Kick-off: roller-top AGV for pallet transfer

Several of our customers move pallets between conveyor stations by hand truck. They want a driverless vehicle with a powered roller conveyor on top that takes a pallet in from the side, carries it and hands it over on either side. We build to order, often one vehicle per site, about 60 a year.

Load and stations
- One 1200 x 1000 mm pallet, 500 kg, with its 1200 mm runners in the direction of transfer.
- Station rollers can be set anywhere from 500 to 650 mm high. Transfer at 0.15 m/s or faster.

Travel
- At least 0.7 m/s laden, on ramps and changes of grade up to 5%.
- Routes are marked with magnetic tape and RFID tags. Stop within 10 mm of the mark.
- At most 2.1 m long and 1.45 m wide, turning on the spot within a 2.5 m circle.
- Own mass 180 kg, since sites lift it with light equipment.

Supply
- 48 V, 1,200 W continuous draw, eight hours between charges, charging unattended at a dock.

Safety and surroundings
- ISO 3691-4 for driverless trucks. Stop laden from full speed within 0.5 m, also on the ramp.
- No gap over 5 mm where a finger could be drawn in beside a roller (EN 619).
- A vehicle without power must be freed by hand so that it can be pushed away.
- Indoor halls, with floors scrubbed wet every night.

Cost
- Material and bought parts at most 15,000 euros per vehicle, and at most 8,000 euros of tooling in all.

We have our own fabrication and machine shop. Regular suppliers cover castings, plastics, rubber, profiles, gears, heat treatment, coatings and electronics.

---

## What the pallet does to the vehicle

The pallet weighs 4,905 N. While it crosses the edge, it can rock with its whole weight on one end roller. Elsewhere at least two rollers share it. On a 5% ramp the laden vehicle, about 707 kg by my weight list, needs 347 N for the slope and about 139 N for rolling at 2%. That is 24 N m at each of two 200 mm wheels.

## Equipment at the ends, wheels in the middle

Machinery beside the deck would widen the vehicle and lengthen the transfer gap. I put it at the ends: chains and deck motor at the rear, electrics in a front cabinet. The deck between them is 1,160 mm long, which leaves the 1,000 mm side of the pallet 80 mm at each end. Seven rollers run lengthwise, with their tops at 568 mm.

A steered wheel at one end would turn about the other end and sweep a larger circle. Two driven wheels amidships turn the vehicle about its centre. The outermost points, the rear bumper's corners, then sweep a radius of about 1.11 m.

## Keeping the drive wheels on the floor

Two drive wheels and four castors on a rigid frame would lose grip at every change of grade. Springs over the drive wheels fail too: set for the laden 1,280 N per wheel, they push with 2,560 N, more than the empty vehicle's 2,030 N.

Instead, each drive wheel shares a rocker with a front castor. The pivot lies 280 mm ahead of the wheel and 420 mm behind the castor, so the wheel takes 60% of the pivot's load, laden or empty. With the pallet as far back as it can stand, a wheel still carries about 1,160 N at rest and grips with 700 N at a friction of 0.6. The brake asks for 600 N. A swing of 2.5 degrees each way follows a 6% change of grade. Rubber pads end the swing.

The rocker beam is 40 x 60 x 2 mm tube. At the pivot hole it sees 1,280 N x 280 mm over about 6,070 mm³, or 59 MPa, with the pallet in the middle, and about twice that when the whole pallet rocks over an end roller.

## Travel drive

A 400 W servo gives 1.27 N m, and a 40:1 planetary reducer makes about 46 N m of it, against the 24 N m needed. At 3,000 rpm the wheel turns at 75 rpm, or 0.78 m/s. Turning on the spot with a load needs more than rated torque for a short time, about 61 N m by estimate. The reducer bears 100 N m at peak.

The reducer's own bearings would have to carry the wheel on an overhung shaft. A hollow wheel shaft in two sealed 6007 bearings takes that load. The wheel's mid-plane lies between their centres, and the reducer carries torque only. The polyurethane tread is moulded onto a turned aluminium wheel.

A spring-applied brake of 1.5 N m sits on each motor. A hand lever on the rear face opens both through Bowden cables.

## One motor for seven rollers

Seven motorised rollers would each need a drive, and the end ones would have to bear the whole pallet. That would strain the cost limit. One 200 W servo with a 60:1 reducer drives the middle roller by 08B chain, 13 to 20 teeth. Six chain loops pass the drive outward. Moving the pallet takes about 245 N for rolling at 5% and 150 N to accelerate at 0.3 m/s², which is 21 N m at the rollers. The drive gives 30 x 20/13 = 46 N m before chain losses, at 0.18 m/s.

The rollers stand 164.7 mm apart, 0.4 mm less than 13 chain pitches. That gives the loops their slack without tensioners. The motor chain is set by a slotted slide.

The roller tubes are 108 mm across. An end roller with a 3 mm wall sees 61 MPa with the whole pallet at mid-span (4,905 N x 1,259 mm / 4 over 25,300 mm³). The five inner rollers carry half of that and reach 59 MPa with a 1.5 mm wall. Thick walls on all seven would only add mass.

Each roller turns on two sealed 6204 bearings round a fixed axle. The axle's ends are turned from bar for the bearings and the M10 threads, and its middle is 20 x 1.5 mm tube to save mass. Under an end roller, 2.65 kN at 19 mm from the rail bends that tube with about 135 MPa (section modulus 375 mm³). The bearing at the chain end locates the roller. The other slides 3 mm each way, because the welded lengths vary.

## Fingers and nips

Open slots between the rollers would draw a hand in. A bar fills each slot, 4 mm from the rollers and up to just above their widest line. A smaller bar guards each outer roller with a gap of 4.8 mm. Scalloped walls close the ends, 3 mm from the rollers and 4.1 mm from the bars. Bars 2 mm shorter would leave 5.1 mm, which is 0.1 mm too much.

The deck's brake keeps the rollers from turning. Lengthwise the pallet is held by friction: braking at 1.7 m/s² needs a coefficient of 0.17. Whether wet pallets reach that has to be measured; if they slide, the rollers need a rougher surface.

## Frame and covers without dies

At 60 a year, and with 8,000 euros for tooling, pressings and castings are out. The frame is sawn tube, 40 x 40 x 1.5 mm but for one deeper beam, with laser-cut and bent brackets, TIG welded in a fixture. Painted mild steel is cheaper to buy, but wet floors would attack the insides of the tubes, and every reamed or bored seat would need masking. Stainless steel 304 needs only passivating.

The covers are 1.9 mm aluminium 5052, bent and powder coated. In steel of that gauge they would weigh nearly three times as much. Threads in thin walls are rivet, clinch or weld nuts.

Only the tyre and the rounded bumper corners need moulds of their own. The bumpers are cut from two extruded rubber profiles, which need a die each.

## Stopping and seeing

Two laser scanners on opposite corners cover the surroundings. They hang head down, with their windows at 150 to 195 mm. Upright in the same corners, they would look out at 260 to 305 mm and pass over the 200 mm lying test piece. The charging plate hides from the rear scanner only a strip within the bumper's depth. Contact strips in the bumpers and five stop buttons back them up. A safety controller drops the brakes through a separate relay, so no drive can hold one open. With 1,200 N of braking on 707 kg and 0.1 s of reaction, the vehicle stops in about 0.26 m on the level and 0.33 m down the ramp.

## Power and cables

A 48 V, 40 Ah lithium iron phosphate battery slides in from the side. The switchgear clips onto two rails on the cabinet's bulkhead. The power cables of battery and charging contacts run along the left shelf, and each travel motor's cables along the shelf on its own side, through grommets. Clipped loops take up the motion of rockers and lid. Tape sensors sit at both ends, with a tag reader at the front.

## Building and servicing it

The frame is welded and fitted with nuts first. Rear castors follow, then each rocker as a complete unit with wheel, castor and gearmotor. Next come deck motor, bulkhead, deck plate, rollers and chains, then covers, bumpers, battery and lid.

For service, four screws free the chain hood and expose the chains and the rear axle screws. With its chains opened and its front screw out as well, a roller tilts up and draws out rearward. The deck motor is reached through a rear hatch, and the cabinet through a lid on gas springs.

## Check against the brief

- **500 kg:** to be tested. Roller tubes stay near 60 MPa, the roller rails reach about 100 MPa, the rocker at its pivot about 120 MPa and the end rollers' axle tubes 135 MPa. The end rollers' discs are bent to and fro at every turn and need a life test. The rocker's nose under the castor is estimated at 130 MPa and needs a load test.
- **Pallet and station height:** met, 80 mm free at each end, 568 mm high within the stations' 500 to 650 mm.
- **Transfer speed:** met, 0.18 m/s against 0.15 m/s.
- **Travel speed:** met forward, 0.78 m/s where 0.7 m/s is asked. Reverse is limited to 0.3 m/s to stop in time, so laden runs are driven forward, after a turn on the spot where needed.
- **5% ramps and changes of grade:** met in torque, 24 of 46 N m, and in rocker travel, 6%. Grip isn't shown: with the pallet far back, climbing takes a friction of about 0.23 (486 N on about 2,110 N). If the wheels slip on a wet ramp, their tread must change.
- **Stopping within 10 mm of the mark:** to be tested.
- **Size:** met, 1,866 x 1,296 mm over the scanners, turning in 2.22 m; allowed are 2,100 x 1,450 mm and 2.5 m.
- **Own mass 180 kg:** missed. The weight list comes to about 207 kg. The seven roller tubes must change from steel to aluminium of the same walls, about 14 kg instead of 42, which brings the list to about 179 kg; their resistance to dents and their joints to the discs have to be worked out, and with only 1 kg to spare the vehicle must be weighed.
- **48 V, 1,200 W:** met. Climbing the ramp laden takes 486 N x 0.78 m/s = 380 W at the wheels, or about 500 W from the battery, and the controls take at most 270 W. The deck rests meanwhile. Together that is 770 W; the full 1,200 W would be 25 A, on 63 A fuses.
- **Eight hours:** missed. 1,920 Wh allows an average of 240 W, less than the controls alone may take, and lasts 1.6 hours at 1,200 W. Eight hours at 1,200 W take 9,600 Wh, or five such batteries and 72 kg more. A question for the buyer: may the vehicle charge at its dock between trips instead?
- **Unattended charging:** contacts are fitted on the rear face; docking to be tested.
- **Stopping distance:** to be tested, 0.33 m calculated with full grip. Braking in reverse unloads the drive wheels, so they may slip and need longer. The safety controller therefore limits reverse travel to 0.3 m/s. From that speed, stopping within 0.5 m down the ramp takes 415 N: 347 N for the slope and 68 N to slow 707 kg. With the centre of mass taken at 1 m, the two drive wheels still carry about 2,060 N together, so a friction of about 0.2 is enough. A laden test on a wet ramp must confirm the limit, and also the forward stop: 0.5 m down the ramp takes about 860 N there, a friction of up to 0.37.
- **ISO 3691-4:** still to be assessed. The scanner windows, at 150 to 195 mm, lie above the bumpers and below the top of the 200 mm lying test piece. The model below has neither the aluminium roller tubes, the moved outer finger bars nor a supply for eight hours yet. The own mass, the eight hours, the outer finger gaps, the costing and the laden test on a wet ramp hold up its release. The bumpers alone stop the vehicle only from creeping speed.
- **Finger gaps:** missed at the two outer bars. Along the rollers no gap is drawn over 4.8 mm, and the bars end 4.1 mm short of the end walls. But the play of the axle and deck screws in their holes, 0.25 and 0.5 mm, can open the outer gaps to about 5.4 mm. Those bars must move 1 mm closer to their rollers.
- **Freeing by hand:** met by the lever. The pushing effort is to be tested.
- **Wet floors:** stainless frame and sealed bearings serve this; to be tested. The zinc-plated screws in that frame and the blackened wheel shafts would rust, and need stainless steel or a better coating.
- **Cost:** not costed. Before release, quotes for material and bought parts must be added up against 15,000 euros, and those for two moulds, two dies and the fixtures against 8,000 euros. The single deck motor, the die-free sheet and tube work and the few moulds serve it.

design.py (build123d, millimetres) builds the pieces and their assembly, and ends with product, the parts list, where each made piece names the folder of its shop programs. Its other words: bodies: what moves as one, the first standing still; joins: how the copies of a body hold; joints: a tree, each at 0 in the pose drawn; stops: copies that meet at the end of a range; loops: pins that close a linkage; couples: gears, screws, belts and cables; rolls: how it runs on the floor; springs: their two ends; cables: drawn only; order: each copy with the way it comes from, and how far; show: about six seconds of the product at work; along: threaded on before the wire is fixed; carries: the load of its use; yearly: how many are made in a year; spec: the ratings, loads, sizes and flows of such a product; drives: what moves each axis; tools: tool points with their payload. Part 1 of 5:

FILE: design.py
"""Roller-deck automated guided vehicle for 500 kg: differential drive on two rockers, four castors, seven chain-driven rollers."""
import math
from collections import defaultdict

from build123d import *


# ---------------------------------------------------------------- sizes: body (x forward, right side at -y)
END, SIDE, TOP = 865, 580, 590  # half length, half width, height
REAR_FACE, CABINET_FACE, DECK_EDGE = -700, 460, 458  # the open deck lies between the two housings
SLOPE_TOP, SLOPE_FOOT = 710, 400  # x where the desk begins, z where it ends
SKIRT_TOP, SKIRT_H, SKIRT_D, SKIRT_END, FRONT_BUMPER_D = 112, 74, 32, 530, 48
SKIN, BEND, LIP, LIP_SCREW = 1.9, 2, 25, 15  # cover sheet, its inside radius, the side panels' flanges
PLAY = 1.2  # between the side panels' flanges and the walls that are not screwed to them
NOTCH, NOTCH_TOP = 70, 320  # corners cut away for the scanners
BOND_X, BOND_Z = -772, 222  # the screw beside the rear scanner, which bonds a painted side panel to the frame; on the left
HATCH_X, HATCH_Z, HATCH_W, HATCH_H, HATCH_LAP = -157.5, 227.5, 325, 205, 11
REAR_HATCH_Z = 335  # a second hatch, before the deck's gearmotor
HOOD_SEAM, HOOD_SCREW_X = 498, (-830, -740)  # the rear housing's top lifts off: its seam on the rear face, and its screws
HOOD_HALF, HOOD_SCREW_Y, LEDGE = SIDE - LIP - PLAY, 545, (140, 40)  # its top lies flush between the side panels' flanges, on a ledge under each
SHIELD_OUT, SHIELD_W, SHIELD_H, SHIELD_T = 14.5, 70, 32, 1.52  # a wall on the rear roller rail, between each stop button's contacts and the chains
STOP_SLOT, STOP_CLIP_Z = 10, 540  # a stop button's contacts sit one slot off its axis; a rear one's lead is clipped to the hood
RELEASE_Y, RELEASE_Z, RELEASE_D, RELEASE_SCREW, RELEASE_TURN = 330, 300, 50, 60, 90  # the hand lever that frees the travel brakes, on the rear face
RELEASE_CRANK, RELEASE_DEPTHS = 5.6, (-19, -25.5)  # its crank pin swings 45 degrees to each side of square, and pulls both cables 11 mm
AERIAL_X, AERIAL_Z, OUTLET_X, OUTLET_Z, FILTER_T = 600, 484, 660, 300, 3  # aerial and air outlet on the left side; the fan's filter
FAN_X, FAN_Z, FAN_PITCH, FAN_BORE, FAN_T = 635, 475, 105, 115, 25
FAN_PLATE = [(540, 114), (840, 114), (840, 395), (697, 578), (540, 578)]
FAN_PLATE_SCREWS = [(550, 130), (830, 130), (830, 385), (690, 566), (550, 566)]
FAN_WINDOW = [(562, 142), (816, 142), (816, 378), (690, 552), (562, 552)]
LID_HALF, LID_BACK, LID_FOOT, LID_OPEN = 317, 622, 147, 105
LID_UP, LID_LAP, SEAL_W, SEAL_T = 4.5, 10, 8, 4  # the lid laps over its opening all round, on a sponge seal that it squeezes to 2.6
LOCK_Z, LOCK_D, LOCK_FLAT, LOCK_L, LOCK_CAM, LOCK_TURN = 179, 19, 16, 10, 33, 90  # a cam lock under the handle
HINGE_Y, HINGE_UP, HINGE_BACK, HINGE_LEAF, HINGE_SCREW = 190, 4, 1.25, 3, 15
RIB_Y, RIB_T, ROOF_BEAM, ROOF_BEAM_X, ROOF_BEAM_L = 294, 3.04, (30, 2), 586, 1112  # ribs in the lid; box section behind its hinges
STRUT_HEAD, STRUT_FOOT, STRUT_L, STRUT_STROKE, STRUT_RISE = (662, 477), (700, 208), 465, 200, 9  # gas springs: x and z on lid and floor pan
LID_STOP_X, LID_STOP_D, LID_STOP_L = 700, 12, 20  # a sleeve on each rib meets the roof here when the lid is open
LOOP_X, LID_CLIP_Y, ROOF_CLIP_Y, MOTOR_CLIP_Y = 645, -105, 215, 215  # where the moving cable loops are held
HANDLE_Z, HANDLE_SPAN, HANDLE_H, HANDLE_D, HANDLE_R = 205, 96, 30, 8, 12
PANEL_S, PANEL_W, PANEL_H = 128, 480, 200  # s runs down the slope
SCREEN_Y, SCREEN_S, SCREEN_W, SCREEN_H, SCREEN_LAP = -114, 123, 162, 130, 6
CONTROL_Y, CONTROL_S, CONTROL_HOLE = [32 + 53 * k for k in range(4)], [66 + 62 * k for k in range(3)], 22.3
STOP_KEY_W, STOP_KEY_TOP = 3.2, 13  # IEC 60947-5-1 key recess, which keeps a stop button from turning
CONTACT_L = 41  # depth of a button or lamp behind its panel
PENDANT_Y, PENDANT_S, PENDANT_SCREW = 400, 142, 54
BEACON_X, BEACON_Y, BEACON_PCD, BEACON_BASE, BEACON_LENS = 630, 405, 70, 62, 95
STOPS = {"front": (630, 510), "rear": (-782, 425)}
LAMP_X, LAMP_Y, LAMP_Z, FRONT_LAMP_Z, LAMP_SCREW, LAMP_LEAD = (-700, 406), 452, 310, 322, 37, 26
SCANNER_Z, SCANNER_BACK, SCANNER_LEAD, SCANNER_SCREWS = 290, 48, 50, [(y, z) for y in (-30, 30) for z in (20, 70)]  # head down, measured from its base
CHARGER_Z, CHARGER_SCREWS = 175, [(y, z) for y in (-85, 85) for z in (-30, 30)]
M4_HOLE, M5_HOLE, M6_HOLE, M8_HOLE, M10_HOLE, CLINCH_HOLE, RIVET_HOLE, RIVET_HEAD = 4.5, 6, 6.6, 9, 11, 5.4, 7, 1
LIP_HOLE = 5.2  # M4, between two bent covers

# ---------------------------------------------------------------- sizes: roller deck
ROLLER_D, ROLLER_Z, ROLLERS = 108, 514, 7
ROLLER_WALL, END_WALL = 1.5, 3  # the whole pallet may rock over an end roller; the others take half of it at most
PITCH, CHAIN_ROLLER, TEETH, PINION_TEETH = 12.7, 8.51, 20, 13  # ISO 606 chain 08B-1
CHAIN_SLACK = 0.4  # the rollers stand this much closer than 13 pitches, so that each loop's slack run sags by 4% of its span
ROLLER_PITCH, LOOP_LINKS, DRIVE_LINKS, DRIVE_CENTRES = 13 * PITCH - CHAIN_SLACK, 46, 48, 199.5
ROLLER_Y = [(k - ROLLERS // 2) * ROLLER_PITCH for k in range(ROLLERS)]
TUBE_REAR, TUBE_FRONT, SCALLOP_D = REAR_FACE - 6, CABINET_FACE + 6, ROLLER_D + 6
DRIVE_DISC_T, END_DISC_T, IDLE_DISC_T, DISC_IN = 4.76, 6.35, 3.42, 3
HUB_D, HUB_STEP, HUB_BORE, HUB_RELIEF, HUB_SHOULDER, HUB_COLLAR = 54, 2, 44, 49, 6, 3
RING_EDGE, RING_SLOT, RING_GROOVE, RING_T = 4.15, 1.85, 49.5, 1.75  # DIN 472 circlip 47
TOOTH_T, TWIN_PITCH, TWIN_HUB, CHAIN_W = 7.2, 23.8, 64, 17  # double simplex sprockets; the chain is 3.9 wider at its joining link
CHAIN_X = (-718.5, -739.5, -739.5 - TWIN_PITCH)  # the motor's chain, and two rows that alternate from roller to roller
RAIL_REAR, RAIL_FRONT, RAIL_T, RAIL_H, RAIL_LIP, CAP_L, SHIM_T = -796, 500, 2.66, 84, 30, 6, 1.9
AXLE_FRONT = RAIL_FRONT - SHIM_T
B6204, B6007 = (20, 47, 14, 28.6), (35, 62, 14, 43.7)  # bore, outside, width, inner ring; ISO 15
NIP_Y, NIP_H, NIP_FOOT, NIP_T = ROLLER_Y[-1] + 46, 20, 18, 1.21
DECK_T, DECK_X, DECK_SCREW, DECK_LIP, DECK_BEND = 0.91, (REAR_FACE + CABINET_FACE) / 2, 500, 40, 1
FRAME_TOP = 454
DECK_Z, BAR_L, PHOTOCELL_X, PHOTOCELL_L = FRAME_TOP + RIVET_HEAD, CABINET_FACE - REAR_FACE - 2, 100, 57
INFILL_GAP, INFILL_TOP, INFILL_FOOT = 4, ROLLER_Z + 2, 12  # a bar fills each slot between two rollers to above their widest line; EN 619 allows a gap of 5
INFILL_W, INFILL_H, INFILL_Y = ROLLER_PITCH - ROLLER_D - 2 * INFILL_GAP, INFILL_TOP - DECK_Z - DECK_T, [y + ROLLER_PITCH / 2 for y in ROLLER_Y[:-1]]
DECK_WINDOW, DECK_WINDOW_PITCH = (350, 40), 375  # under the bars
MOTOR_PLATE_X, MOTOR_PLATE_T, MOTOR_Z = -690, 3.04, ROLLER_Z - DRIVE_CENTRES
CHEEK_FOOT, CHEEK_LAP, CHEEK_HORN, CHEEK_WINDOW = 26, 20, 12, [(-80, 20), (104, 96), (46, 20)]  # the motor plate's cheeks; y and z of their window
SLIDE, SLIDE_T, SLIDE_SCREWS, SLIDE_TRAVEL = (136, 120), 4.76, (112, 80), 10  # the gearmotor's plate, which tensions its chain

# ---------------------------------------------------------------- sizes: frame
TUBE, WALL, TUBE_R, DEEP_TUBE, DEEP_WALL = 40, 1.5, 3, 60, 2
SILL_Y, END_X, SILL_Z = SIDE - SKIN - RIVET_HEAD - TUBE / 2, END - 2 * SKIN - RIVET_HEAD - TUBE / 2, SKIRT_TOP - TUBE / 2
SPAN, PIVOT_X = 2 * SILL_Y - TUBE, 280
POST_X, POST_L, POST_SCREW, BULKHEAD_SCREW = (-700, PIVOT_X, 510), FRAME_TOP - TUBE - SKIRT_TOP, 132, 60
POST_Z = SKIRT_TOP + POST_L / 2
TOP_RAIL = (RAIL_REAR - RAIL_LIP - 6, POST_X[2] + TUBE / 2)
CASTOR_X, CASTOR_Y, CASTOR_H, CASTOR_D, CASTOR_TRAIL, CASTOR_T = 700, 425, 140, 100, 36, 4
CASTOR_PLATE, CASTOR_HOLES, PAD_T, PLATE_T, TAB_T = (135, 105), (105, 80), 4.76, 6.35, 4.76
CASTOR_BEAM_TOP = CASTOR_H + PAD_T + TUBE
BATTERY_X, BATTERY_Y, BATTERY, TRAY_H, TRAY_T = -202, -285, (180, 430, 170), 28, 1.52
TRAY_W, BATTERY_FACE, EAR_T, EAR_SCREWS = BATTERY[0] + 3, BATTERY_Y - BATTERY[1] / 2, 3, [(108, 60), (108, 90)]
GUIDE_L, GUIDE_H, GUIDE_DOWN, FLARE_L, FLARE = 425, 55, 20, 55, 30  # the battery's guides, and their flared mouths
TRAY_TOP, TRAY_WINDOW, TRAY_WINDOW_Y = SKIRT_TOP + TRAY_H, (120, 140), (130, 290, 450)
BRACKET_T, HOLDER_T, HOLDER_W, HOLDER_POST_H, HOLDER_SCREW = 3.04, 4.76, 86, 52, 16
SENSOR_Z, SENSOR_SCREW, BRACKET_SCREW, TAG_Y = 48, 70, 60, 200
SHELF_T, SHELF_Z, SHELF_W, LANE_Y, LANE_Z, GROMMET_HOLE = 1.21, 356, 52, 505, 376, 50
TIE_X, TIE_SLOT = [180 * k for k in range(-3, 4)], 12
FLOOR_Z, FLOOR_T, WHEEL_HOUSE_Y, WHEEL_HOUSE_TOP = SKIRT_TOP + RIVET_HEAD, 1.52, (RIB_Y - RIB_T / 2, SPAN / 2 - 1), 227  # the cabinet's floor pan
FLOOR_SILL_X, FLOOR_SCREW_Y, FLOOR_HOLE, FLOOR_HOLE_D = (570, 740), 200, (710, 146), 20
BULKHEAD_X, BULKHEAD_Z, BULKHEAD_ARCH = POST_X[2] + TUBE / 2 + RIVET_HEAD, (FLOOR_Z - SKIN, 450), 182
UPPER_ROW, LOWER_ROW = 392, 225
DIN_L, DIN_SCREW, DIN_RAILS = 580, (-270, 0, 270), [(165, UPPER_ROW), (0, LOWER_ROW)]
BOARD, BOARD_AT, STANDOFF_L = (160, 90, 1.6), (-230, UPPER_ROW), 10
BOARD_HOLES = [(x, y) for x in (-75, 0, 75) for y in (-40, 40)]
BOARD_PLUGS = {"supply": (-56, 36), "sounder": (-20, 36), "safety": (22, 36), "CAN": (56, 36), "right": (-37.5, -36), "left": (37.5, -36)}
BUMPER_WALL, STRIP_T, STRIP_W, SWITCH_Z, SWITCH_W, SWITCH_T, SWITCH_GAP = 3, 3, 50, 62, 16, 6, 2
CORNER_X, CORNER_SEAT, CORNER_LEAD, CORNER_SWITCH_L = END - SKIN + FRONT_BUMPER_D - SKIRT_D, 13, 17, 62
SPACER_D, SPACER_WALL, SPACER_GRIP, LEAD_BUSH_HOLE = 8, 1.2, 7.7, 8.1
BUMPER_L, RETURN_L = 2 * (SIDE - SKIN), CORNER_X - SKIRT_END
BUMPER_SCREWS, RETURN_SCREWS, BUMPER_LEAD = (-510, -260, 0, 260, 510), (-100, 100), 150
REAR_SKIRT, REAR_BUMPER_L = (60, 30, 2), BUMPER_L + 2 * (SKIRT_D - BUMPER_WALL)  # box section: height, depth, wall
REAR_SPACER_L = REAR_SKIRT[1] - REAR_SKIRT[2] + BUMPER_WALL
SKIRT_L, SKIRT_SCREWS, SKIRT_SCREW_Y = END - SKIN + REAR_SKIRT[1] + SKIRT_END, (-585, -195, 195, 585), 593
SKIRT_X, RETURN_X = SKIRT_END - SKIRT_L / 2, SKIRT_END + RETURN_L / 2

# ---------------------------------------------------------------- sizes: travel drive, along the axle from the wheel's middle
WHEEL_D, WHEEL_W, TREAD, TRACK = 200, 60, 8, 900
ARM_T, ARM_OUT = 9.53, -36
ARM_IN, ARM_Y = ARM_OUT - ARM_T, TRACK / 2 + ARM_OUT - ARM_T / 2
ARM_L, ARM_HUB, ARM_NOSE, ARM_WINDOW = 170, 56, 24, (88, 164, 26)  # the cheek's nose from the axle; radii of its ends; its window from, to and wide
# Each side's drive wheel and front castor stand on one rocker, which gives the wheel 420/700 of the load on its pivot, and 12 mm of travel each way.
# The pivots lie so far ahead of any load that no stop lifts the rear castors; with the rockers on their pads, bumper and floor sensors are 10 mm above the floor.
ROCKER_X, ROCKER_Y, ROCKER_SWING, TONGUE_L = (56, 628), TRACK / 2 + ARM_IN - TUBE / 2, 2.5, 160
ROCKER_BEVEL = 40  # the beam's nose runs out under its pad, like a gusset, just short of the castor's plate
ROCKER_CAP_T, ROCKER_CAP_STEP = 1.9, 1  # a cap keeps the beam's tail square under the cheek; it stands back from the walls for its weld
PIVOT_Y, PIVOT_Z, BOSS_HOLE, BOSS_D, BOSS_L, BUSH_D, BUSH_T, PIN_D = 400, CASTOR_H - DEEP_TUBE / 2, 32, 31.8, 80, 23, 1.5, 19.96
LUG_GAP, LUG_R, LUG_H, LUG_FOOT, FORK, FORK_SCREWS = BOSS_L + 2 * BUSH_T + 0.6, 22, 40, 36, (96, 112), (72, 52)
FORK_TOP, FORK_HOLE, PAD_HOLE = PIVOT_Z + LUG_H + ARM_T, 48, 60
PIVOT_BEAM_TOP = FORK_TOP + PAD_T + DEEP_TUBE
STOP_X, STOP_D, STOP_T, STOP_HOLE, WASHER_T, THIN_NUT, NUT_M10 = POST_X[2], 30, 5, 18, 2.5, 5, 8.4
STOP_GAP = round((STOP_X + STOP_D / 2 - PIVOT_X) * math.tan(math.radians(ROCKER_SWING)) + 0.1, 1)
SLEEVE_HOLE = 18.26  # a 23/32 inch drill
SLEEVE_D, SLEEVE_WALL, SLEEVE_L, SLEEVE_Z = 18, 3.5, TUBE + 3, CASTOR_H + STOP_GAP + STOP_T + WASHER_T + THIN_NUT
SPIGOT_D, REDUCER_PCD, REDUCER_L, OUTPUT_D, OUTPUT_L, MOTOR_PCD, HUB_PCD = 70, 90, 88, 20, 48, 70, 56
KEY_W, KEY_L, KEY_Z, KEY_SUNK, KEYWAY = 6, 32, 26.5, 3.5, OUTPUT_D / 2 + 2.8  # DIN 6885
TRAVEL_MOTOR_L, DECK_MOTOR_L, BRAKE_L, ENCODER_L, TRAVEL_RATIO, DECK_RATIO = 86, 66, 34, 24, 40, 60
LEVER_PIN, LEVER_EYE, LEVER_SWING, CABLE_STOP = (14, 0, -BRAKE_L / 2), 78, 10, -52  # a travel brake's release lever
BEARING_U, HOUSING_FLANGE, WEB_U, CIRCLIP_GROOVE, SHAFT_RELIEF = (-30, -2), 8, 22, 33, (27, 4)

# Turned sections: (radius, z) or (radius, z, chamfer)
SEAT, JOURNAL = (B6007[1] + 0.02) / 2, (B6007[0] + 0.01) / 2  # the still outer rings slide in H7, the turning inner rings are tight on k5
SPACER_U = (BEARING_U[0] + B6007[2], BEARING_U[1])
HOUSING = [(SEAT, -39, 0.5), (34.99, -39, 0.5), (34.99, ARM_OUT), (52, ARM_OUT, 0.5), (52, ARM_OUT + HOUSING_FLANGE, 0.5), (37, ARM_OUT + HOUSING_FLANGE),
           (37, 12, 0.5), (SEAT, 12, 0.5), (SEAT, SPACER_U[1]), (28, SPACER_U[1]), (28, SPACER_U[0] + 0.05), (SEAT, SPACER_U[0] + 0.05)]
WHEEL_SHAFT = [(OUTPUT_D / 2, -35, 0.5), (JOURNAL, -35, 0.5), (JOURNAL, -31.6), (CIRCLIP_GROOVE / 2, -31.6), (CIRCLIP_GROOVE / 2, -30), (JOURNAL, -30), (JOURNAL, 12),
               (21, 12), (21, 14), (35, 14, 0.5), (35, WEB_U, 0.5), (19.98, WEB_U), (19.98, 26, 0.5), (SHAFT_RELIEF[0] / 2, 26, 0.5),
               (SHAFT_RELIEF[0] / 2, SHAFT_RELIEF[1]), (OUTPUT_D / 2, SHAFT_RELIEF[1])]
BEARING_SPACER = [(17.6, SPACER_U[0], 0.3), (21, SPACER_U[0], 0.3), (21, SPACER_U[1], 0.3), (17.6, SPACER_U[1], 0.3)]
RIM = WHEEL_D / 2 - TREAD
WHEEL = [(RIM - 6, -30, 1), (RIM, -30), (RIM, 30), (20, 30, 0.5), (20, WEB_U, 0.5), (RIM - 6, WEB_U, 4)]
TYRE = [(RIM, -30), (RIM + TREAD, -30, 2), (RIM + TREAD, 30, 2), (RIM, 30)]
BOSS = [(BUSH_D / 2, -BOSS_L / 2, 1), (BOSS_D / 2, -BOSS_L / 2, 0.5), (BOSS_D / 2, BOSS_L / 2, 0.5), (BUSH_D / 2, BOSS_L / 2, 1)]
PIN_BACK, PIN_FRONT = -LUG_GAP - 2 * PLATE_T - 2, 10  # from the outer face of the lug that has the keeper
PIN = [(0, PIN_FRONT), (PIN_D / 2, PIN_FRONT, 1), (PIN_D / 2, PIN_BACK, 1), (0, PIN_BACK)]
KEEPER_T, KEEPER_X, KEEPER_PLAY, KEEPER_SCREWS = 4.76, 7, 0.3, [(18, -9), (18, 9)]  # a plate in a slot keeps the pin from turning and sliding
# The bearing at the chains' end locates a roller: its outer ring lies between shoulder and circlip, its inner ring between the axle's collar and the drive cap.
# The other one slides on its journal by ROLLER_FLOAT each way, which takes up the lengths of the two weldments.
ROLLER_FLOAT, DRIVE_CAP_L = 3, CAP_L + RING_EDGE + RING_SLOT
DUST_CAP, DRIVE_CAP = ([(10.1, 0), (r, 0), (r, CAP_L - 1.5, 0.3), (13, CAP_L - 1.5), (13, length), (10.1, length)] for r, length in ((23, CAP_L), (25, DRIVE_CAP_L)))
AXLE_D, AXLE_WALL, AXLE_COLLAR, AXLE_THREAD, AXLE_END_L, JOURNAL_L = 20, 1.5, 4, 24, 40, DRIVE_CAP_L + B6204[2]
AXLE_L, AXLE_SEAT = AXLE_FRONT - RAIL_REAR - 2 * (JOURNAL_L + AXLE_COLLAR), AXLE_D / 2 - AXLE_WALL - 0.15
AXLE_JOURNAL = (B6204[0] - 0.02) / 2  # the still inner rings slide on g6
AXLE_END = [(0, 0), (AXLE_JOURNAL, 0, 0.8), (AXLE_JOURNAL, JOURNAL_L), (12.5, JOURNAL_L), (12.5, JOURNAL_L + AXLE_COLLAR), (AXLE_SEAT, JOURNAL_L + AXLE_COLLAR),
            (AXLE_SEAT, AXLE_END_L, 1), (0, AXLE_END_L)]
DRIVE_HUB_L = TUBE_REAR + DISC_IN + END_DISC_T + HUB_COLLAR - RAIL_REAR - CAP_L
IDLE_HUB_L = AXLE_FRONT - CAP_L - (TUBE_FRONT - DISC_IN - IDLE_DISC_T - HUB_COLLAR)
DRIVE_SEAT, IDLE_SEAT = JOURNAL_L - CAP_L, B6204[2] + ROLLER_FLOAT
ROLLER_SEAT, DRIVE_DISC_BORE = B6204[1] - 0.02, HUB_D + 2 * HUB_STEP  # the turning outer rings are tight in N7
SPROCKET_SHOULDERS = [x + TOOTH_T / 2 - RAIL_REAR - CAP_L for x in CHAIN_X[1::-1]]


def hub_section(length, depth, shoulders=(), stock=0):
    """A roller's hub: the bearing seat at z = 0, a step for each sprocket, the collar for the end disc. stock: left in the seat until the hub is welded."""
    seat, r, outside = ROLLER_SEAT / 2 - stock, HUB_D / 2, []
    for shoulder in shoulders:
        outside += [(r, -shoulder), (r + HUB_STEP / 2, -shoulder)]
        r += HUB_STEP / 2
    inside = [(HUB_BORE / 2, -length), (HUB_BORE / 2, -depth), (seat, -depth)]
    if shoulders:  # the long hub at the chains' end is relieved from behind, and has a groove for the circlip
        inside[:1] = [(HUB_RELIEF / 2, -length), (HUB_RELIEF / 2, -depth - HUB_SHOULDER - (HUB_RELIEF - HUB_BORE) / 2), (HUB_BORE / 2, -depth - HUB_SHOULDER)]
        inside += [(seat, -RING_EDGE - RING_SLOT), (RING_GROOVE / 2, -RING_EDGE - RING_SLOT), (RING_GROOVE / 2, -RING_EDGE), (seat, -RING_EDGE)]
    return [(seat, 0, 0.5 + stock), (HUB_D / 2, 0, 0.5), *outside, (r, HUB_COLLAR - length), (r + 1.5, HUB_COLLAR - length), (r + 1.5, -length), *inside]


# ---------------------------------------------------------------- sketching aids
X, Y, Z = Vector(1, 0, 0), Vector(0, 1, 0), Vector(0, 0, 1)
BASE, HANG = (Align.CENTER, Align.CENTER, Align.MIN), (Align.CENTER, Align.CENTER, Align.MAX)


def at(point, z=Z, x=None):
    """A place whose z axis points along z."""
    z = Vector(z)
    return Location(Plane(Vector(point), x_dir=Vector(x) if x else (Y if abs(z.X) > 0.5 else X), z_dir=z))


def grid(width, height):
    return [(x * width / 2, y * height / 2) for x in (-1, 1) for y in (-1, 1)]


def circle(pcd, count, start=0):
    return [(pcd / 2 * math.cos(a), pcd / 2 * math.sin(a)) for a in (math.radians(start + 360 * k / count) for k in range(count))]


def beside(points, by):
    """The polyline that runs on the right of points; by is one distance, or one for each leg."""
    p = [Vector(q) for q in points]
    by = by if isinstance(by, list) else [by] * (len(p) - 1)
    n = [(b - a).normalized().cross(Z) for a, b in zip(p, p[1:])]
    inner = []
    for q, u, v, a, b in zip(p[1:], n, n[1:], by, by[1:]):
        c = u.dot(v)
        inner.append(q + u * ((a - b * c) / (1 - c * c)) + v * ((b - a * c) / (1 - c * c)))
    return [(q.X, q.Y) for q in (p[0] + n[0] * by[0], *inner, p[-1] + n[-1] * by[-1])]


def folded(points, t, r):
    """Section of a bent sheet: one face follows points, the metal lies on their right."""
    other = beside(points, t)
    with BuildSketch() as section:
        Polygon(*points, *other[::-1], align=None)
        for a, b, c, mate in zip(points, points[1:], points[2:], other[1:]):
            outside = (Vector(b) - Vector(a)).cross(Vector(c) - Vector(b)).Z < 0
            fillet(section.vertices().sort_by_distance(Vector(b))[0], r + t * outside)
            fillet(section.vertices().sort_by_distance(Vector(mate))[0], r + t * (not outside))
    return section.sketch


def chamfered(section):
    points = []
    for k, corner in enumerate(section):
        here = Vector(corner[:2])
        ends = [here + (Vector(section[j % len(section)][:2]) - here).normalized() * corner[2] for j in (k - 1, k + 1)] if len(corner) > 2 else [here]
        points += [(round(p.X, 4), round(p.Y, 4)) for p in ends]
    return points


def turned(section):
    with BuildSketch(Plane.XZ) as half:
        Polygon(*chamfered(section), align=None)
    return half.sketch


def rounded(points, r):
    with BuildSketch() as outline:
        Polygon(*points, align=None)
        fillet(outline.vertices(), r)
    return outline.sketch


def piercing(places, d, depth=8):
    """Cutters for holes through the sheet that lies at each place."""
    return [place * Solid.make_cylinder(d / 2, 2 * depth, Plane.XY.offset(-depth)) for place in places]


def ring(outside, bore, z0, z1):
    with BuildPart() as part:
        with BuildSketch(Plane.XY.offset(z0)):
            Circle(outside / 2)
            Circle(bore / 2, mode=Mode.SUBTRACT)
        extrude(amount=z1 - z0)
    return part.part


# ---------------------------------------------------------------- where things sit on the covers
SIDES = (-1, 1)
FACE, ROOF = END - SKIN, TOP - SKIN
OUTLINE = [(CABINET_FACE, ROLLER_Z + 1), (CABINET_FACE, TOP), (SLOPE_TOP, TOP), (END, SLOPE_FOOT), (END, SKIRT_TOP - TUBE)]
CABINET_PATH, REAR_PATH = beside(OUTLINE, [SKIN + PLAY, SKIN, SKIN, SKIN]), [(-FACE, SKIRT_TOP - TUBE), (-FACE, HOOD_SEAM), (20 - FACE, HOOD_SEAM)]  # both lie under the side panels' flanges
HOOD_PATH = [(PLAY - FACE, HOOD_SEAM + 1), (PLAY - FACE, TOP), (REAR_FACE - SKIN - PLAY, TOP), (REAR_FACE - SKIN - PLAY, ROLLER_Z + 1)]
LID_SEAT = [(LID_BACK, ROOF), *CABINET_PATH[2:4], (FACE, LID_FOOT)]
LID_PATH, OPENING_HALF = beside(LID_SEAT, -LID_UP), LID_HALF - LID_LAP
COVER_HALF = SIDE - SKIN - BEND - 0.3
DOWN_SLOPE = Vector(END - SLOPE_TOP, 0, SLOPE_FOOT - TOP).normalized()
SLOPE_NORMAL = DOWN_SLOPE.cross(Y)


def on_slope(y, s, up=0):
    return at(Vector(SLOPE_TOP, y, TOP) + DOWN_SLOPE * s + SLOPE_NORMAL * (up - SKIN), SLOPE_NORMAL, Y)


def on_lid(y, s, up=0):
    return on_slope(y, s, LID_UP + up)


def on_side(side, x, z, out=0):
    return at((x, side * (SIDE + out), z), Y * side)


def on_end(end, y, z, out=0):
    return at((end * (FACE + out), y, z), X * end)


def spots(place, points, z=0):
    return [place * Pos(x, y, z) for x, y in points]


def behind(places, by):
    """The same places, seen from the back of a sheet of that thickness."""
    return [place * Pos(0, 0, -by) * Rot(180, 0, 0) for place in places]


def raised(places, by):
    return [place * Pos(0, 0, by) for place in places]


def lip_screws(side, end):
    """Where a side panel's flanges are screwed to the rear cover (-1) or to the cabinet (1)."""
    y = side * (SIDE - LIP_SCREW)
    if end < 0:
        return [on_end(-1, y, z) for z in (385, 485) + (200,) * (side > 0)]
    return [at((x, y, ROOF)) for x in (490, 585, 680)] + [on_slope(y, 120)] + [on_end(1, y, z) for z in (363,) + (233,) * (side < 0)]


def scanner_place(end):
    """On the diagonal of a corner, at floor level; x looks outward."""
    out = Vector(end, end, 0).normalized()
    return at(Vector(end * END, end * SIDE, 0) - out * SCANNER_BACK, Z, out)


def lamp_holes(place):
    return piercing(spots(place, [(-LAMP_SCREW, 0), (LAMP_SCREW, 0)]), M4_HOLE) + piercing(spots(place, [(LAMP_LEAD, 0)]), 7)


def stop_holes(places):
    """Cutters for stop buttons: IEC 60947-5-1, size D22, with its key recess."""
    return piercing(places, CONTROL_HOLE) + [place * Solid.make_box(STOP_KEY_W, STOP_KEY_TOP, 16, Plane((-STOP_KEY_W / 2, 0, -8))) for place in places]


SIDE_LAMPS = {side: [on_side(side, x, LAMP_Z) for x in LAMP_X] for side in SIDES}
FRONT_LAMPS = [on_end(1, side * LAMP_Y, FRONT_LAMP_Z) for side in SIDES]
POST_SCREWS = {side: [on_side(side, x, POST_Z + k * POST_SCREW) for x in POST_X for k in SIDES] for side in SIDES}
BONDS = {side: on_side(side, BOND_X, BOND_Z) for side in SIDES}
STOP_PLACES = {name: [at((x, side * y, TOP if name == "rear" else ROOF)) for side in SIDES] for name, (x, y) in STOPS.items()}
HOOD_SCREWS = {side: [at((x, side * HOOD_SCREW_Y, ROOF)) for x in HOOD_SCREW_X] for side in SIDES}
LEDGES = {side: at(((REAR_FACE - END) / 2, side * HOOD_SCREW_Y, ROOF - SKIN * (side < 0)), Z * side, X) for side in SIDES}
RELEASE, AERIAL = on_end(-1, RELEASE_Y, RELEASE_Z), on_side(1, AERIAL_X, AERIAL_Z)
BEACONS = [at((BEACON_X, side * BEACON_Y, ROOF)) for side in SIDES]
HINGE_AXIS = Vector(LID_BACK - HINGE_BACK, 0, ROOF + LID_UP + HINGE_UP)
LID_STOP = HINGE_AXIS + (Vector(LID_STOP_X, 0, ROOF - SKIN - LID_STOP_D / 2) - HINGE_AXIS).rotate(Axis.Y, LID_OPEN)
CLIP_SCREW, CLIP_T, LOOM_D, MOTOR_LOOM_D, LEAD = 8, 1.2, 14, 12, 4  # P-clips
STOP_CLIPS = [at((PLAY - FACE + SKIN, place.position.Y, STOP_CLIP_Z), X, Y) for place in STOP_PLACES["rear"]]
STOP_STUDS = [clip * Pos(LEAD / 2 + CLIP_SCREW, 0, -SKIN) for clip in STOP_CLIPS]
LID_CLIP, ROOF_CLIP = at((LOOP_X, LID_CLIP_Y, ROOF + LID_UP - SKIN), -Z), at((ROOF_BEAM_X, ROOF_CLIP_Y, ROOF - SKIN - ROOF_BEAM[0] - RIVET_HEAD), -Z, Y)
LID_STUD, ROOF_NUT = (clip * Pos(LOOM_D / 2 + CLIP_SCREW, 0, -by) for clip, by in ((LID_CLIP, SKIN), (ROOF_CLIP, RIVET_HEAD)))
REAR_HATCH, CHARGER = on_end(-1, 0, REAR_HATCH_Z), on_end(-1, 0, CHARGER_Z)
HINGE_SCREWS = {leaf: [at((HINGE_AXIS.X + leaf * HINGE_SCREW, side * HINGE_Y + k * HINGE_SCREW, ROOF + LID_UP * (leaf > 0))) for side in SIDES for k in SIDES] for leaf in SIDES}
HATCH_SCREWS, FAN_SCREWS = grid(HATCH_W - 2 * HATCH_LAP, HATCH_H - 2 * HATCH_LAP - 16), grid(FAN_PITCH, FAN_PITCH)
PANEL_SCREWS = [(x, k * (PANEL_H / 2 - 8)) for x in (12 - PANEL_W / 2, 0, PANEL_W / 2 - 12) for k in SIDES]
HANDLE_SCREWS, LOCK = [on_end(1, k * HANDLE_SPAN / 2, HANDLE_Z, LID_UP) for k in SIDES], at((FACE + LID_UP, 0, LOCK_Z), X, -Z)
PENDANT_SCREWS = [on_slope(PENDANT_Y, PENDANT_S + k * PENDANT_SCREW) for k in SIDES]
DECK_SCREWS = [(x, side * SILL_Y) for x in (-DECK_SCREW, 0, DECK_SCREW) for side in SIDES]
DECK = Pos(DECK_X, 0, DECK_Z)
PHOTOCELLS = spots(DECK, [(PHOTOCELL_X, side * INFILL_Y[-1]) for side in SIDES], DECK_T + INFILL_H)
GUARDS = [at((x + end * (SKIN + PLAY), 0, DECK_Z), X * -end, Y * -end) for end, x in zip(SIDES, (REAR_FACE, CABINET_FACE))]
GUARD_SCREWS = [(k * ROLLER_PITCH, -DECK_LIP / 2) for k in (-2.5, -0.5, 0.5, 2.5)]
HOLDER_SCREWS = [(k * HOLDER_SCREW, SKIRT_TOP + 20) for k in SIDES]  # a key reaches them below the scanner's cap


# ---------------------------------------------------------------- covers
def hatch_window():
    with BuildSketch() as window:
        RectangleRounded(HATCH_W - 4 * HATCH_LAP, HATCH_H - 2 * HATCH_LAP, 6)
    return window.sketch


def side_panel(side):
    back, foot = SKIN + BEND, SKIRT_TOP + 1
    rim = [(-END, foot), (-END, TOP), (REAR_FACE, TOP), (REAR_FACE, DECK_EDGE), (CABINET_FACE, DECK_EDGE), *OUTLINE[1:4], (END, foot)]
    flat = beside(rim, [back] * 3 + [0] + [back] * 4)
    if side < 0:
        flat[0] = (flat[0][0], NOTCH_TOP)
        corner = [(NOTCH - END, foot), (NOTCH - END, NOTCH_TOP)]
    else:
        flat[-1] = (flat[-1][0], NOTCH_TOP)
        corner = [(END - NOTCH, NOTCH_TOP), (END - NOTCH, foot)]
    face = Plane.XZ.offset(-side * (SIDE - SKIN / 2))
    with BuildPart() as panel:
        with BuildSketch(face):
            Polygon(*flat, *corner, align=None)
            if side < 0:
                add(rounded(FAN_WINDOW, 8), mode=Mode.SUBTRACT)
                with Locations((HATCH_X, HATCH_Z)):
                    add(hatch_window(), mode=Mode.SUBTRACT)
                with Locations(*FAN_PLATE_SCREWS, *[(HATCH_X + x, HATCH_Z + z) for x, z in HATCH_SCREWS]):
                    Circle(CLINCH_HOLE / 2, mode=Mode.SUBTRACT)
            else:
                with Locations((OUTLET_X, OUTLET_Z)), GridLocations(0, 13, 1, 8):  # low, so that the air crosses the drives
                    SlotOverall(110, 7, mode=Mode.SUBTRACT)
                with Locations((AERIAL_X, AERIAL_Z)):
                    Circle(6.25, mode=Mode.SUBTRACT)
        extrude(amount=SKIN / 2, both=True)
        for a, b in zip(flat, flat[1:]):
            if a[1] == b[1] == DECK_EDGE:
                continue
            short = 2 + PLAY * (b[0] < 0 and a[1] == b[1])  # the chain hood's walls pass the ends of the flange beside its top
            a, b = (Vector(x, side * SIDE, z) for x, z in (a, b))
            along = (b - a).normalized()
            out = along.cross(Y)
            section = Plane((a + b) / 2, x_dir=out, z_dir=out.cross(Y * -side))
            extrude(section * folded([(back, LIP), (back, 0), (-1, 0)], SKIN, BEND), amount=(b - a).length / 2 - short, both=True)
        add(piercing(lip_screws(side, -1) + lip_screws(side, 1), LIP_HOLE) + piercing(POST_SCREWS[side], M5_HOLE) + piercing([BONDS[side]], M4_HOLE), mode=Mode.SUBTRACT)
        add([hole for lamp in SIDE_LAMPS[side] for hole in lamp_holes(lamp)], mode=Mode.SUBTRACT)
    return panel.part


def make_right_panel():
    return side_panel(-1)


def make_left_panel():
    return side_panel(1)


def cross_cover(path, end):
    """A cover from side to side, with its scanner corner and its screw holes."""
    with BuildPart() as cover:
        extrude(Plane.XZ * folded(path, SKIN, BEND), amount=COVER_HALF, both=True)
        with Locations((end * END, end * SIDE, SKIRT_TOP)):
            Box(20, 2 * NOTCH, NOTCH_TOP - SKIRT_TOP, align=BASE, mode=Mode.SUBTRACT)
        add(piercing(lip_screws(-1, end) + lip_screws(1, end), CLINCH_HOLE), mode=Mode.SUBTRACT)
        add(piercing([on_end(end, y, SILL_Z) for y in BUMPER_SCREWS], M5_HOLE), mode=Mode.SUBTRACT)
    return cover.part


def scallops(wall_x):
    """Cutters for the wall that the rollers pass through."""
    return piercing([at((wall_x, y, ROLLER_Z), X) for y in ROLLER_Y], SCALLOP_D)


def make_chain_hood():  # with its four screws out, chains and axle screws lie open, and a roller tilts up and draws out rearward
    with BuildPart() as hood:
        extrude(Plane.XZ * folded(HOOD_PATH, SKIN, BEND), amount=COVER_HALF, both=True)
        add(scallops(REAR_FACE), mode=Mode.SUBTRACT)
        with Locations(*[(-END, side * (HOOD_HALF + LIP / 2), ROOF - BEND - SKIN) for side in SIDES]):  # the walls run on behind the side panels' flanges
            Box(END, LIP, 20, align=BASE, mode=Mode.SUBTRACT)
        add(stop_holes(STOP_PLACES["rear"]) + piercing(HOOD_SCREWS[-1] + HOOD_SCREWS[1], LIP_HOLE) + piercing(STOP_STUDS, 5), mode=Mode.SUBTRACT)
    return hood.part


def make_hood_ledge():  # spot welded under a side panel's top flange
    with BuildPart() as ledge:
        with BuildSketch():
            with Locations((0, LEDGE[1] / 4)):
                RectangleRounded(*LEDGE, 3)
            with Locations(*[(x - (REAR_FACE - END) / 2, 0) for x in HOOD_SCREW_X]):
                Circle(CLINCH_HOLE / 2, mode=Mode.SUBTRACT)
        extrude(amount=-SKIN)
    return ledge.part


def make_stop_shield():
    with BuildPart() as shield:
        extrude(Plane.XZ * folded([(SHIELD_OUT, SHIELD_H), (SHIELD_OUT, 0), (4 - RAIL_LIP, 0)], SHIELD_T, BEND), amount=SHIELD_W / 2, both=True)
    return shield.part


def make_rear_cover():
    with BuildPart() as cover:
        add(cross_cover(REAR_PATH, -1))
        extrude(Plane(REAR_HATCH) * hatch_window(), amount=4, both=True, mode=Mode.SUBTRACT)
        add(piercing(spots(REAR_HATCH, HATCH_SCREWS), CLINCH_HOLE), mode=Mode.SUBTRACT)
        add(piercing(spots(CHARGER, CHARGER_SCREWS), M4_HOLE) + piercing([CHARGER], 70), mode=Mode.SUBTRACT)
        add(piercing(spots(RELEASE, grid(RELEASE_SCREW, RELEASE_SCREW)), CLINCH_HOLE) + piercing([RELEASE], RELEASE_D + 1), mode=Mode.SUBTRACT)
    return cover.part


def make_chain_guard():  # the wall below the rollers' middles at each end of the deck, 3 mm from them all round
    top = ROLLER_Z - DECK_Z
    with BuildPart() as guard:
        with BuildSketch():
            with Locations((0, DECK_T + 1)):
                Rectangle(2 * COVER_HALF, top - DECK_T - 1, align=(Align.CENTER, Align.MIN))
            with Locations((0, -DECK_LIP)):
                Rectangle(SPAN - 6, 2 * DECK_LIP, align=(Align.CENTER, Align.MIN))
            with Locations(*[(y, top) for y in ROLLER_Y]):
                Circle(SCALLOP_D / 2, mode=Mode.SUBTRACT)
            with Locations(*GUARD_SCREWS):
                Circle(CLINCH_HOLE / 2, mode=Mode.SUBTRACT)
        extrude(amount=-SKIN)
    return guard.part


def make_cabinet():
    with BuildPart() as cabinet:
        add(cross_cover(CABINET_PATH, 1))
        add(scallops(CABINET_FACE) + stop_holes(STOP_PLACES["front"]), mode=Mode.SUBTRACT)
        with Locations((LID_BACK + LID_LAP, 0, 0)):
            Box(END, 2 * OPENING_HALF, TOP, align=(Align.MIN, Align.CENTER, Align.MIN), mode=Mode.SUBTRACT)
        add(piercing(HINGE_SCREWS[-1], CLINCH_HOLE), mode=Mode.SUBTRACT)
        for beacon in BEACONS:
            add(piercing(spots(beacon, circle(BEACON_PCD, 3)), M4_HOLE) + piercing([beacon], 16), mode=Mode.SUBTRACT)
        add([hole for lamp in FRONT_LAMPS for hole in lamp_holes(lamp)], mode=Mode.SUBTRACT)
        add(piercing(PENDANT_SCREWS, M4_HOLE) + piercing([on_slope(PENDANT_Y, PENDANT_S)], 10), mode=Mode.SUBTRACT)
        add(piercing([on_slope(-PENDANT_Y, PENDANT_S - PENDANT_SCREW)], 6), mode=Mode.SUBTRACT)  # sound outlet
    return cabinet.part


def make_cabinet_sill():  # TIG welded in below the lid and dressed flush
    with BuildPart() as sill:
        with BuildSketch():
            with Locations((0, -TUBE / 2)):
                Rectangle(2 * OPENING_HALF, LID_FOOT + LID_LAP - SILL_Z + TUBE / 2, align=(Align.CENTER, Align.MIN))
            with Locations(*[(y, 0) for y in BUMPER_SCREWS[1:-1]]):
                Circle(M5_HOLE / 2, mode=Mode.SUBTRACT)
        extrude(amount=-SKIN)
    return sill.part


def make_roof_beam():
    size, wall = ROOF_BEAM
    with BuildPart() as beam:
        with BuildSketch(Plane.XZ):
            Rectangle(size, size)
            Rectangle(size - 2 * wall, size - 2 * wall, mode=Mode.SUBTRACT)
        extrude(amount=ROOF_BEAM_L / 2, both=True)
        add(piercing([Pos(0, ROOF_NUT.position.Y, -size / 2)], RIVET_HOLE), mode=Mode.SUBTRACT)
    return beam.part


def make_lid_rib():
    (x, z), stop = STRUT_HEAD, Vector(LID_STOP.X, LID_STOP.Z)
    back, foot = LID_BACK + LID_LAP + 4, WHEEL_HOUSE_TOP + 8
    lining = beside([(back, ROOF), *CABINET_PATH[2:4], (FACE, foot)], SKIN - LID_UP)
    free_edge = [(back, ROOF - 28), stop + (-13, 5), stop + (-8, -12), (x - 6, z - 14), (x + 12, z - 15), (FACE - 30, SLOPE_FOOT - 14), (FACE - 16, foot)]
    with BuildPart() as rib:
        with BuildSketch():
            add(rounded([*free_edge, *lining[::-1]], 4))
            with Locations(STRUT_HEAD, stop):
                Circle(M6_HOLE / 2, mode=Mode.SUBTRACT)
        extrude(amount=RIB_T / 2, both=True)
    return rib.part


def make_lid():
    with BuildPart() as lid:
        extrude(Plane.XZ * folded(LID_PATH, SKIN, BEND), amount=LID_HALF, both=True)
        with BuildSketch(Plane(on_lid(0, PANEL_S))):
            RectangleRounded(PANEL_W - 40, PANEL_H - 34, 6)
        extrude(amount=4, both=True, mode=Mode.SUBTRACT)
        add(piercing(HINGE_SCREWS[1] + spots(on_lid(0, PANEL_S), PANEL_SCREWS), CLINCH_HOLE) + piercing(HANDLE_SCREWS, M4_HOLE), mode=Mode.SUBTRACT)
        add(piercing([LID_STUD], 5), mode=Mode.SUBTRACT)
        extrude(Plane(LOCK) * lock_section(0.3), amount=4, both=True, mode=Mode.SUBTRACT)
    return lid.part


def make_lid_seal():  # bought strip, stuck on round the lid's inside and butted at the corners; drawn at its free thickness
    inset = (LID_LAP - SEAL_W) / 2
    path = beside([(LID_BACK + inset, ROOF), *LID_SEAT[1:3], (FACE, LID_FOOT + inset)], SKIN - LID_UP)
    with BuildPart() as seal:
        extrude(Plane.XZ * folded(path, SEAL_T, 1), amount=LID_HALF - inset, both=True)
        with Locations((LID_BACK + inset + SEAL_W, 0, LID_FOOT + inset + SEAL_W)):
            Box(END, 2 * (LID_HALF - inset - SEAL_W), TOP, align=(Align.MIN, Align.CENTER, Align.MIN), mode=Mode.SUBTRACT)
    return seal.part


def make_control_panel():
    with BuildPart() as panel:
        with BuildSketch():
            RectangleRounded(PANEL_W, PANEL_H, 5)
            with Locations((SCREEN_Y, PANEL_S - SCREEN_S)):
                RectangleRounded(SCREEN_W - 2 * SCREEN_LAP + 1, SCREEN_H - 2 * SCREEN_LAP + 1, 1, mode=Mode.SUBTRACT)
            with Locations(*[(y, PANEL_S - s) for y in CONTROL_Y for s in CONTROL_S]):
                Circle(CONTROL_HOLE / 2, mode=Mode.SUBTRACT)  # IEC 60947-5-1, size D22
            with Locations(*PANEL_SCREWS):
                Circle(M4_HOLE / 2, mode=Mode.SUBTRACT)
        extrude(amount=SKIN)
        add(stop_holes([Pos(CONTROL_Y[0], PANEL_S - CONTROL_S[2])]), mode=Mode.SUBTRACT)
    return panel.part


def make_handle():
    half, top = HANDLE_SPAN / 2, HANDLE_H
    with BuildPart() as handle:
        with BuildLine(Plane.XZ):
            FilletPolyline((-half, 0), (-half, top), (half, top), (half, 0), radius=HANDLE_R)
        with BuildSketch(), Locations((-half, 0)):
            Circle(HANDLE_D / 2)
        sweep()
        with Locations((-half, 0), (half, 0)):
            Cylinder(2, 11, align=BASE, mode=Mode.SUBTRACT)
    return handle.part


def make_hatch():
    with BuildPart() as hatch:
        with BuildSketch():
            RectangleRounded(HATCH_W, HATCH_H, 20)
            with Locations(*HATCH_SCREWS):
                Circle(M4_HOLE / 2, mode=Mode.SUBTRACT)
        extrude(amount=SKIN)
    return hatch.part


def make_fan_plate():
    with BuildPart() as plate:
        with BuildSketch():
            add(rounded(FAN_PLATE, 3).moved(Pos(-FAN_X, -FAN_Z)))
            Circle(FAN_BORE / 2, mode=Mode.SUBTRACT)
            with Locations(*FAN_SCREWS, *[(x - FAN_X, z - FAN_Z) for x, z in FAN_PLATE_SCREWS]):  # 120 mm fan, holes 105 apart
                Circle(M4_HOLE / 2, mode=Mode.SUBTRACT)
        extrude(amount=SKIN)
    return plate.part

def make_deck_plate():  # with its bars welded on, it spans from comb to comb
    half = (CABINET_FACE - REAR_FACE) / 2 + SKIN + PLAY
    with BuildPart() as deck:
        extrude(Plane.XZ * folded([(-half, -DECK_LIP), (-half, DECK_T), (half, DECK_T), (half, -DECK_LIP)], DECK_T, DECK_BEND), amount=SPAN / 2 - 3, both=True)
        with BuildSketch():
            Rectangle(2 * (half - DECK_T - DECK_BEND - 2), 2 * (SIDE - SKIN - 0.5))
        extrude(amount=DECK_T)
        with BuildSketch(), GridLocations(DECK_WINDOW_PITCH, ROLLER_PITCH, 3, len(INFILL_Y)):
            RectangleRounded(*DECK_WINDOW, 8)
        extrude(amount=DECK_T, mode=Mode.SUBTRACT)
        add(piercing(spots(Pos(), DECK_SCREWS), M5_HOLE), mode=Mode.SUBTRACT)
        add(piercing([hole for guard in GUARDS for hole in spots(DECK.inverse() * guard, GUARD_SCREWS)], M4_HOLE), mode=Mode.SUBTRACT)
    return deck.part


def make_nip_bar():  # fills the wedge between an outer roller and the deck plate
    with BuildPart() as bar:
        extrude(Plane.YZ * folded([(0, NIP_H), (0, 0), (-NIP_FOOT, 0)], NIP_T, BEND), amount=BAR_L / 2, both=True)
    return bar.part


def make_infill_bar():  # shuts the slot between two rollers, above the wedges that would draw a hand in
    half = [(INFILL_W / 2, INFILL_H), (INFILL_W / 2, DECK_T), (INFILL_W / 2 + INFILL_FOOT, DECK_T)]
    with BuildPart() as bar:
        extrude(Plane.YZ * folded([(-y, z) for y, z in half[::-1]] + half, DECK_T, DECK_BEND), amount=BAR_L / 2, both=True)
    return bar.part


def make_photocell_bar():
    with BuildPart() as bar:
        add(make_infill_bar())
        add(piercing([Pos(PHOTOCELL_X, 0, INFILL_H)], 18.5), mode=Mode.SUBTRACT)
    return bar.part


def make_skirt():
    with BuildPart() as skirt:
        extrude(Plane.YZ * folded([(0, 0), (SKIRT_D, 0), (SKIRT_D, -SKIRT_H), (SKIRT_D - 20, -SKIRT_H)], SKIN, BEND), amount=SKIRT_L / 2, both=True)
        add(piercing([Pos(x, SKIRT_SCREW_Y - SIDE + SKIN) for x in SKIRT_SCREWS], M5_HOLE), mode=Mode.SUBTRACT)
    return skirt.part


# ---------------------------------------------------------------- bumpers: x up, y along, z outward, from the screw line
BUMPER_MID, SWITCH_AT = SKIRT_TOP - SKIRT_H / 2 - SILL_Z, SWITCH_Z - SILL_Z


def bumper_outline(depth=SKIRT_D):
    with BuildSketch() as outline:
        with Locations((BUMPER_MID, depth / 2)):
            Rectangle(SKIRT_H, depth)
        chamfer(outline.vertices().group_by(Axis.Y)[-1], 2)
    return outline.sketch


def bumper_section(depth=SKIRT_D):
    with BuildSketch() as section:
        add(bumper_outline(depth))
        with Locations((BUMPER_MID, depth / 2)):
            Rectangle(SKIRT_H - 2 * BUMPER_WALL, depth - 2 * BUMPER_WALL, mode=Mode.SUBTRACT)
        with Locations((SWITCH_AT, depth - BUMPER_WALL)):  # the rib that presses the switch strip and then folds
            Rectangle(BUMPER_WALL, depth - 2 * BUMPER_WALL - STRIP_T - SWITCH_T - SWITCH_GAP, align=(Align.CENTER, Align.MAX))
    return section.sketch


def bumper(length, screws, lead, depth=SKIRT_D):
    with BuildPart() as profile:
        extrude(Plane.XZ * bumper_section(depth), amount=length / 2, both=True)
        add(piercing([Pos(0, y) for y in screws], SPACER_GRIP) + piercing([Pos(SWITCH_AT, lead)], 6), mode=Mode.SUBTRACT)
        add(piercing([Pos(0, y, depth) for y in screws], 11), mode=Mode.SUBTRACT)
    return profile.part


def clamp_strip(length, screws, lead):
    with BuildPart() as strip:
        with Locations((BUMPER_MID, 0)):
            Box(STRIP_W, length - 4, STRIP_T, align=BASE)
        add(piercing([Pos(0, y) for y in screws], M5_HOLE) + piercing([Pos(SWITCH_AT, lead)], 6), mode=Mode.SUBTRACT)
    return strip.part


def make_front_bumper():
    return bumper(BUMPER_L, BUMPER_SCREWS, BUMPER_LEAD, FRONT_BUMPER_D)


def make_rear_bumper():
    return bumper(REAR_BUMPER_L, BUMPER_SCREWS, BUMPER_LEAD)


def make_bumper_cap():
    with BuildPart() as cap:
        extrude(bumper_outline(), amount=BUMPER_WALL / 2, both=True)
    return cap.part


def make_rear_skirt():
    height, depth, wall = REAR_SKIRT
    with BuildPart() as skirt:
        with BuildSketch(Plane.XZ), Locations((TUBE / 2 - height / 2, depth / 2)):
            Rectangle(height, depth)
            Rectangle(height - 2 * wall, depth - 2 * wall, mode=Mode.SUBTRACT)
        extrude(amount=BUMPER_L / 2, both=True)
        add(piercing([Pos(0, y) for y in BUMPER_SCREWS], M5_HOLE, 2 * depth) + piercing([Pos(SWITCH_AT, BUMPER_LEAD)], LEAD_BUSH_HOLE, 2 * depth), mode=Mode.SUBTRACT)
        add(piercing([Pos(0, y, depth) for y in BUMPER_SCREWS], SPACER_D + 0.5), mode=Mode.SUBTRACT)
    return skirt.part


def make_spacer(length):  # lets a bumper's screw clamp on metal
    return ring(SPACER_D, SPACER_D - 2 * SPACER_WALL, 0, length)


def make_side_bumper():
    return bumper(RETURN_L, RETURN_SCREWS, 0)


def make_end_strip():
    return clamp_strip(BUMPER_L, BUMPER_SCREWS, BUMPER_LEAD)


def make_rear_strip():
    return clamp_strip(REAR_BUMPER_L, BUMPER_SCREWS, BUMPER_LEAD)


def make_side_strip():
    return clamp_strip(RETURN_L, RETURN_SCREWS, 0)


def corner_hollow():  # open below: a seat for an upright switch, a rib that presses it, and a notch for each lead
    with BuildPart() as hollow:
        with BuildSketch():
            Circle(SKIRT_D - BUMPER_WALL)
            with Locations((BUMPER_WALL, BUMPER_WALL)):
                Rectangle(SKIRT_D, SKIRT_D, align=(Align.MIN, Align.MIN), mode=Mode.INTERSECT)
            Rectangle(2 * CORNER_SEAT, 2 * SKIRT_D, rotation=45, mode=Mode.SUBTRACT)
            with Locations(Rot(0, 0, 45) * Pos(CORNER_SEAT + SWITCH_T + SWITCH_GAP, 0)):
                Rectangle(SKIRT_D, BUMPER_WALL, align=(Align.MIN, Align.CENTER), mode=Mode.SUBTRACT)
        extrude(amount=SKIRT_H - 4)
        with Locations(Pos(0, CORNER_LEAD + 1), Pos(CORNER_LEAD + 1, 0) * Rot(0, 0, 90)):
            Box(BUMPER_WALL + 1, 4, 12, align=(Align.MIN, Align.CENTER, Align.MIN))
    return hollow.part
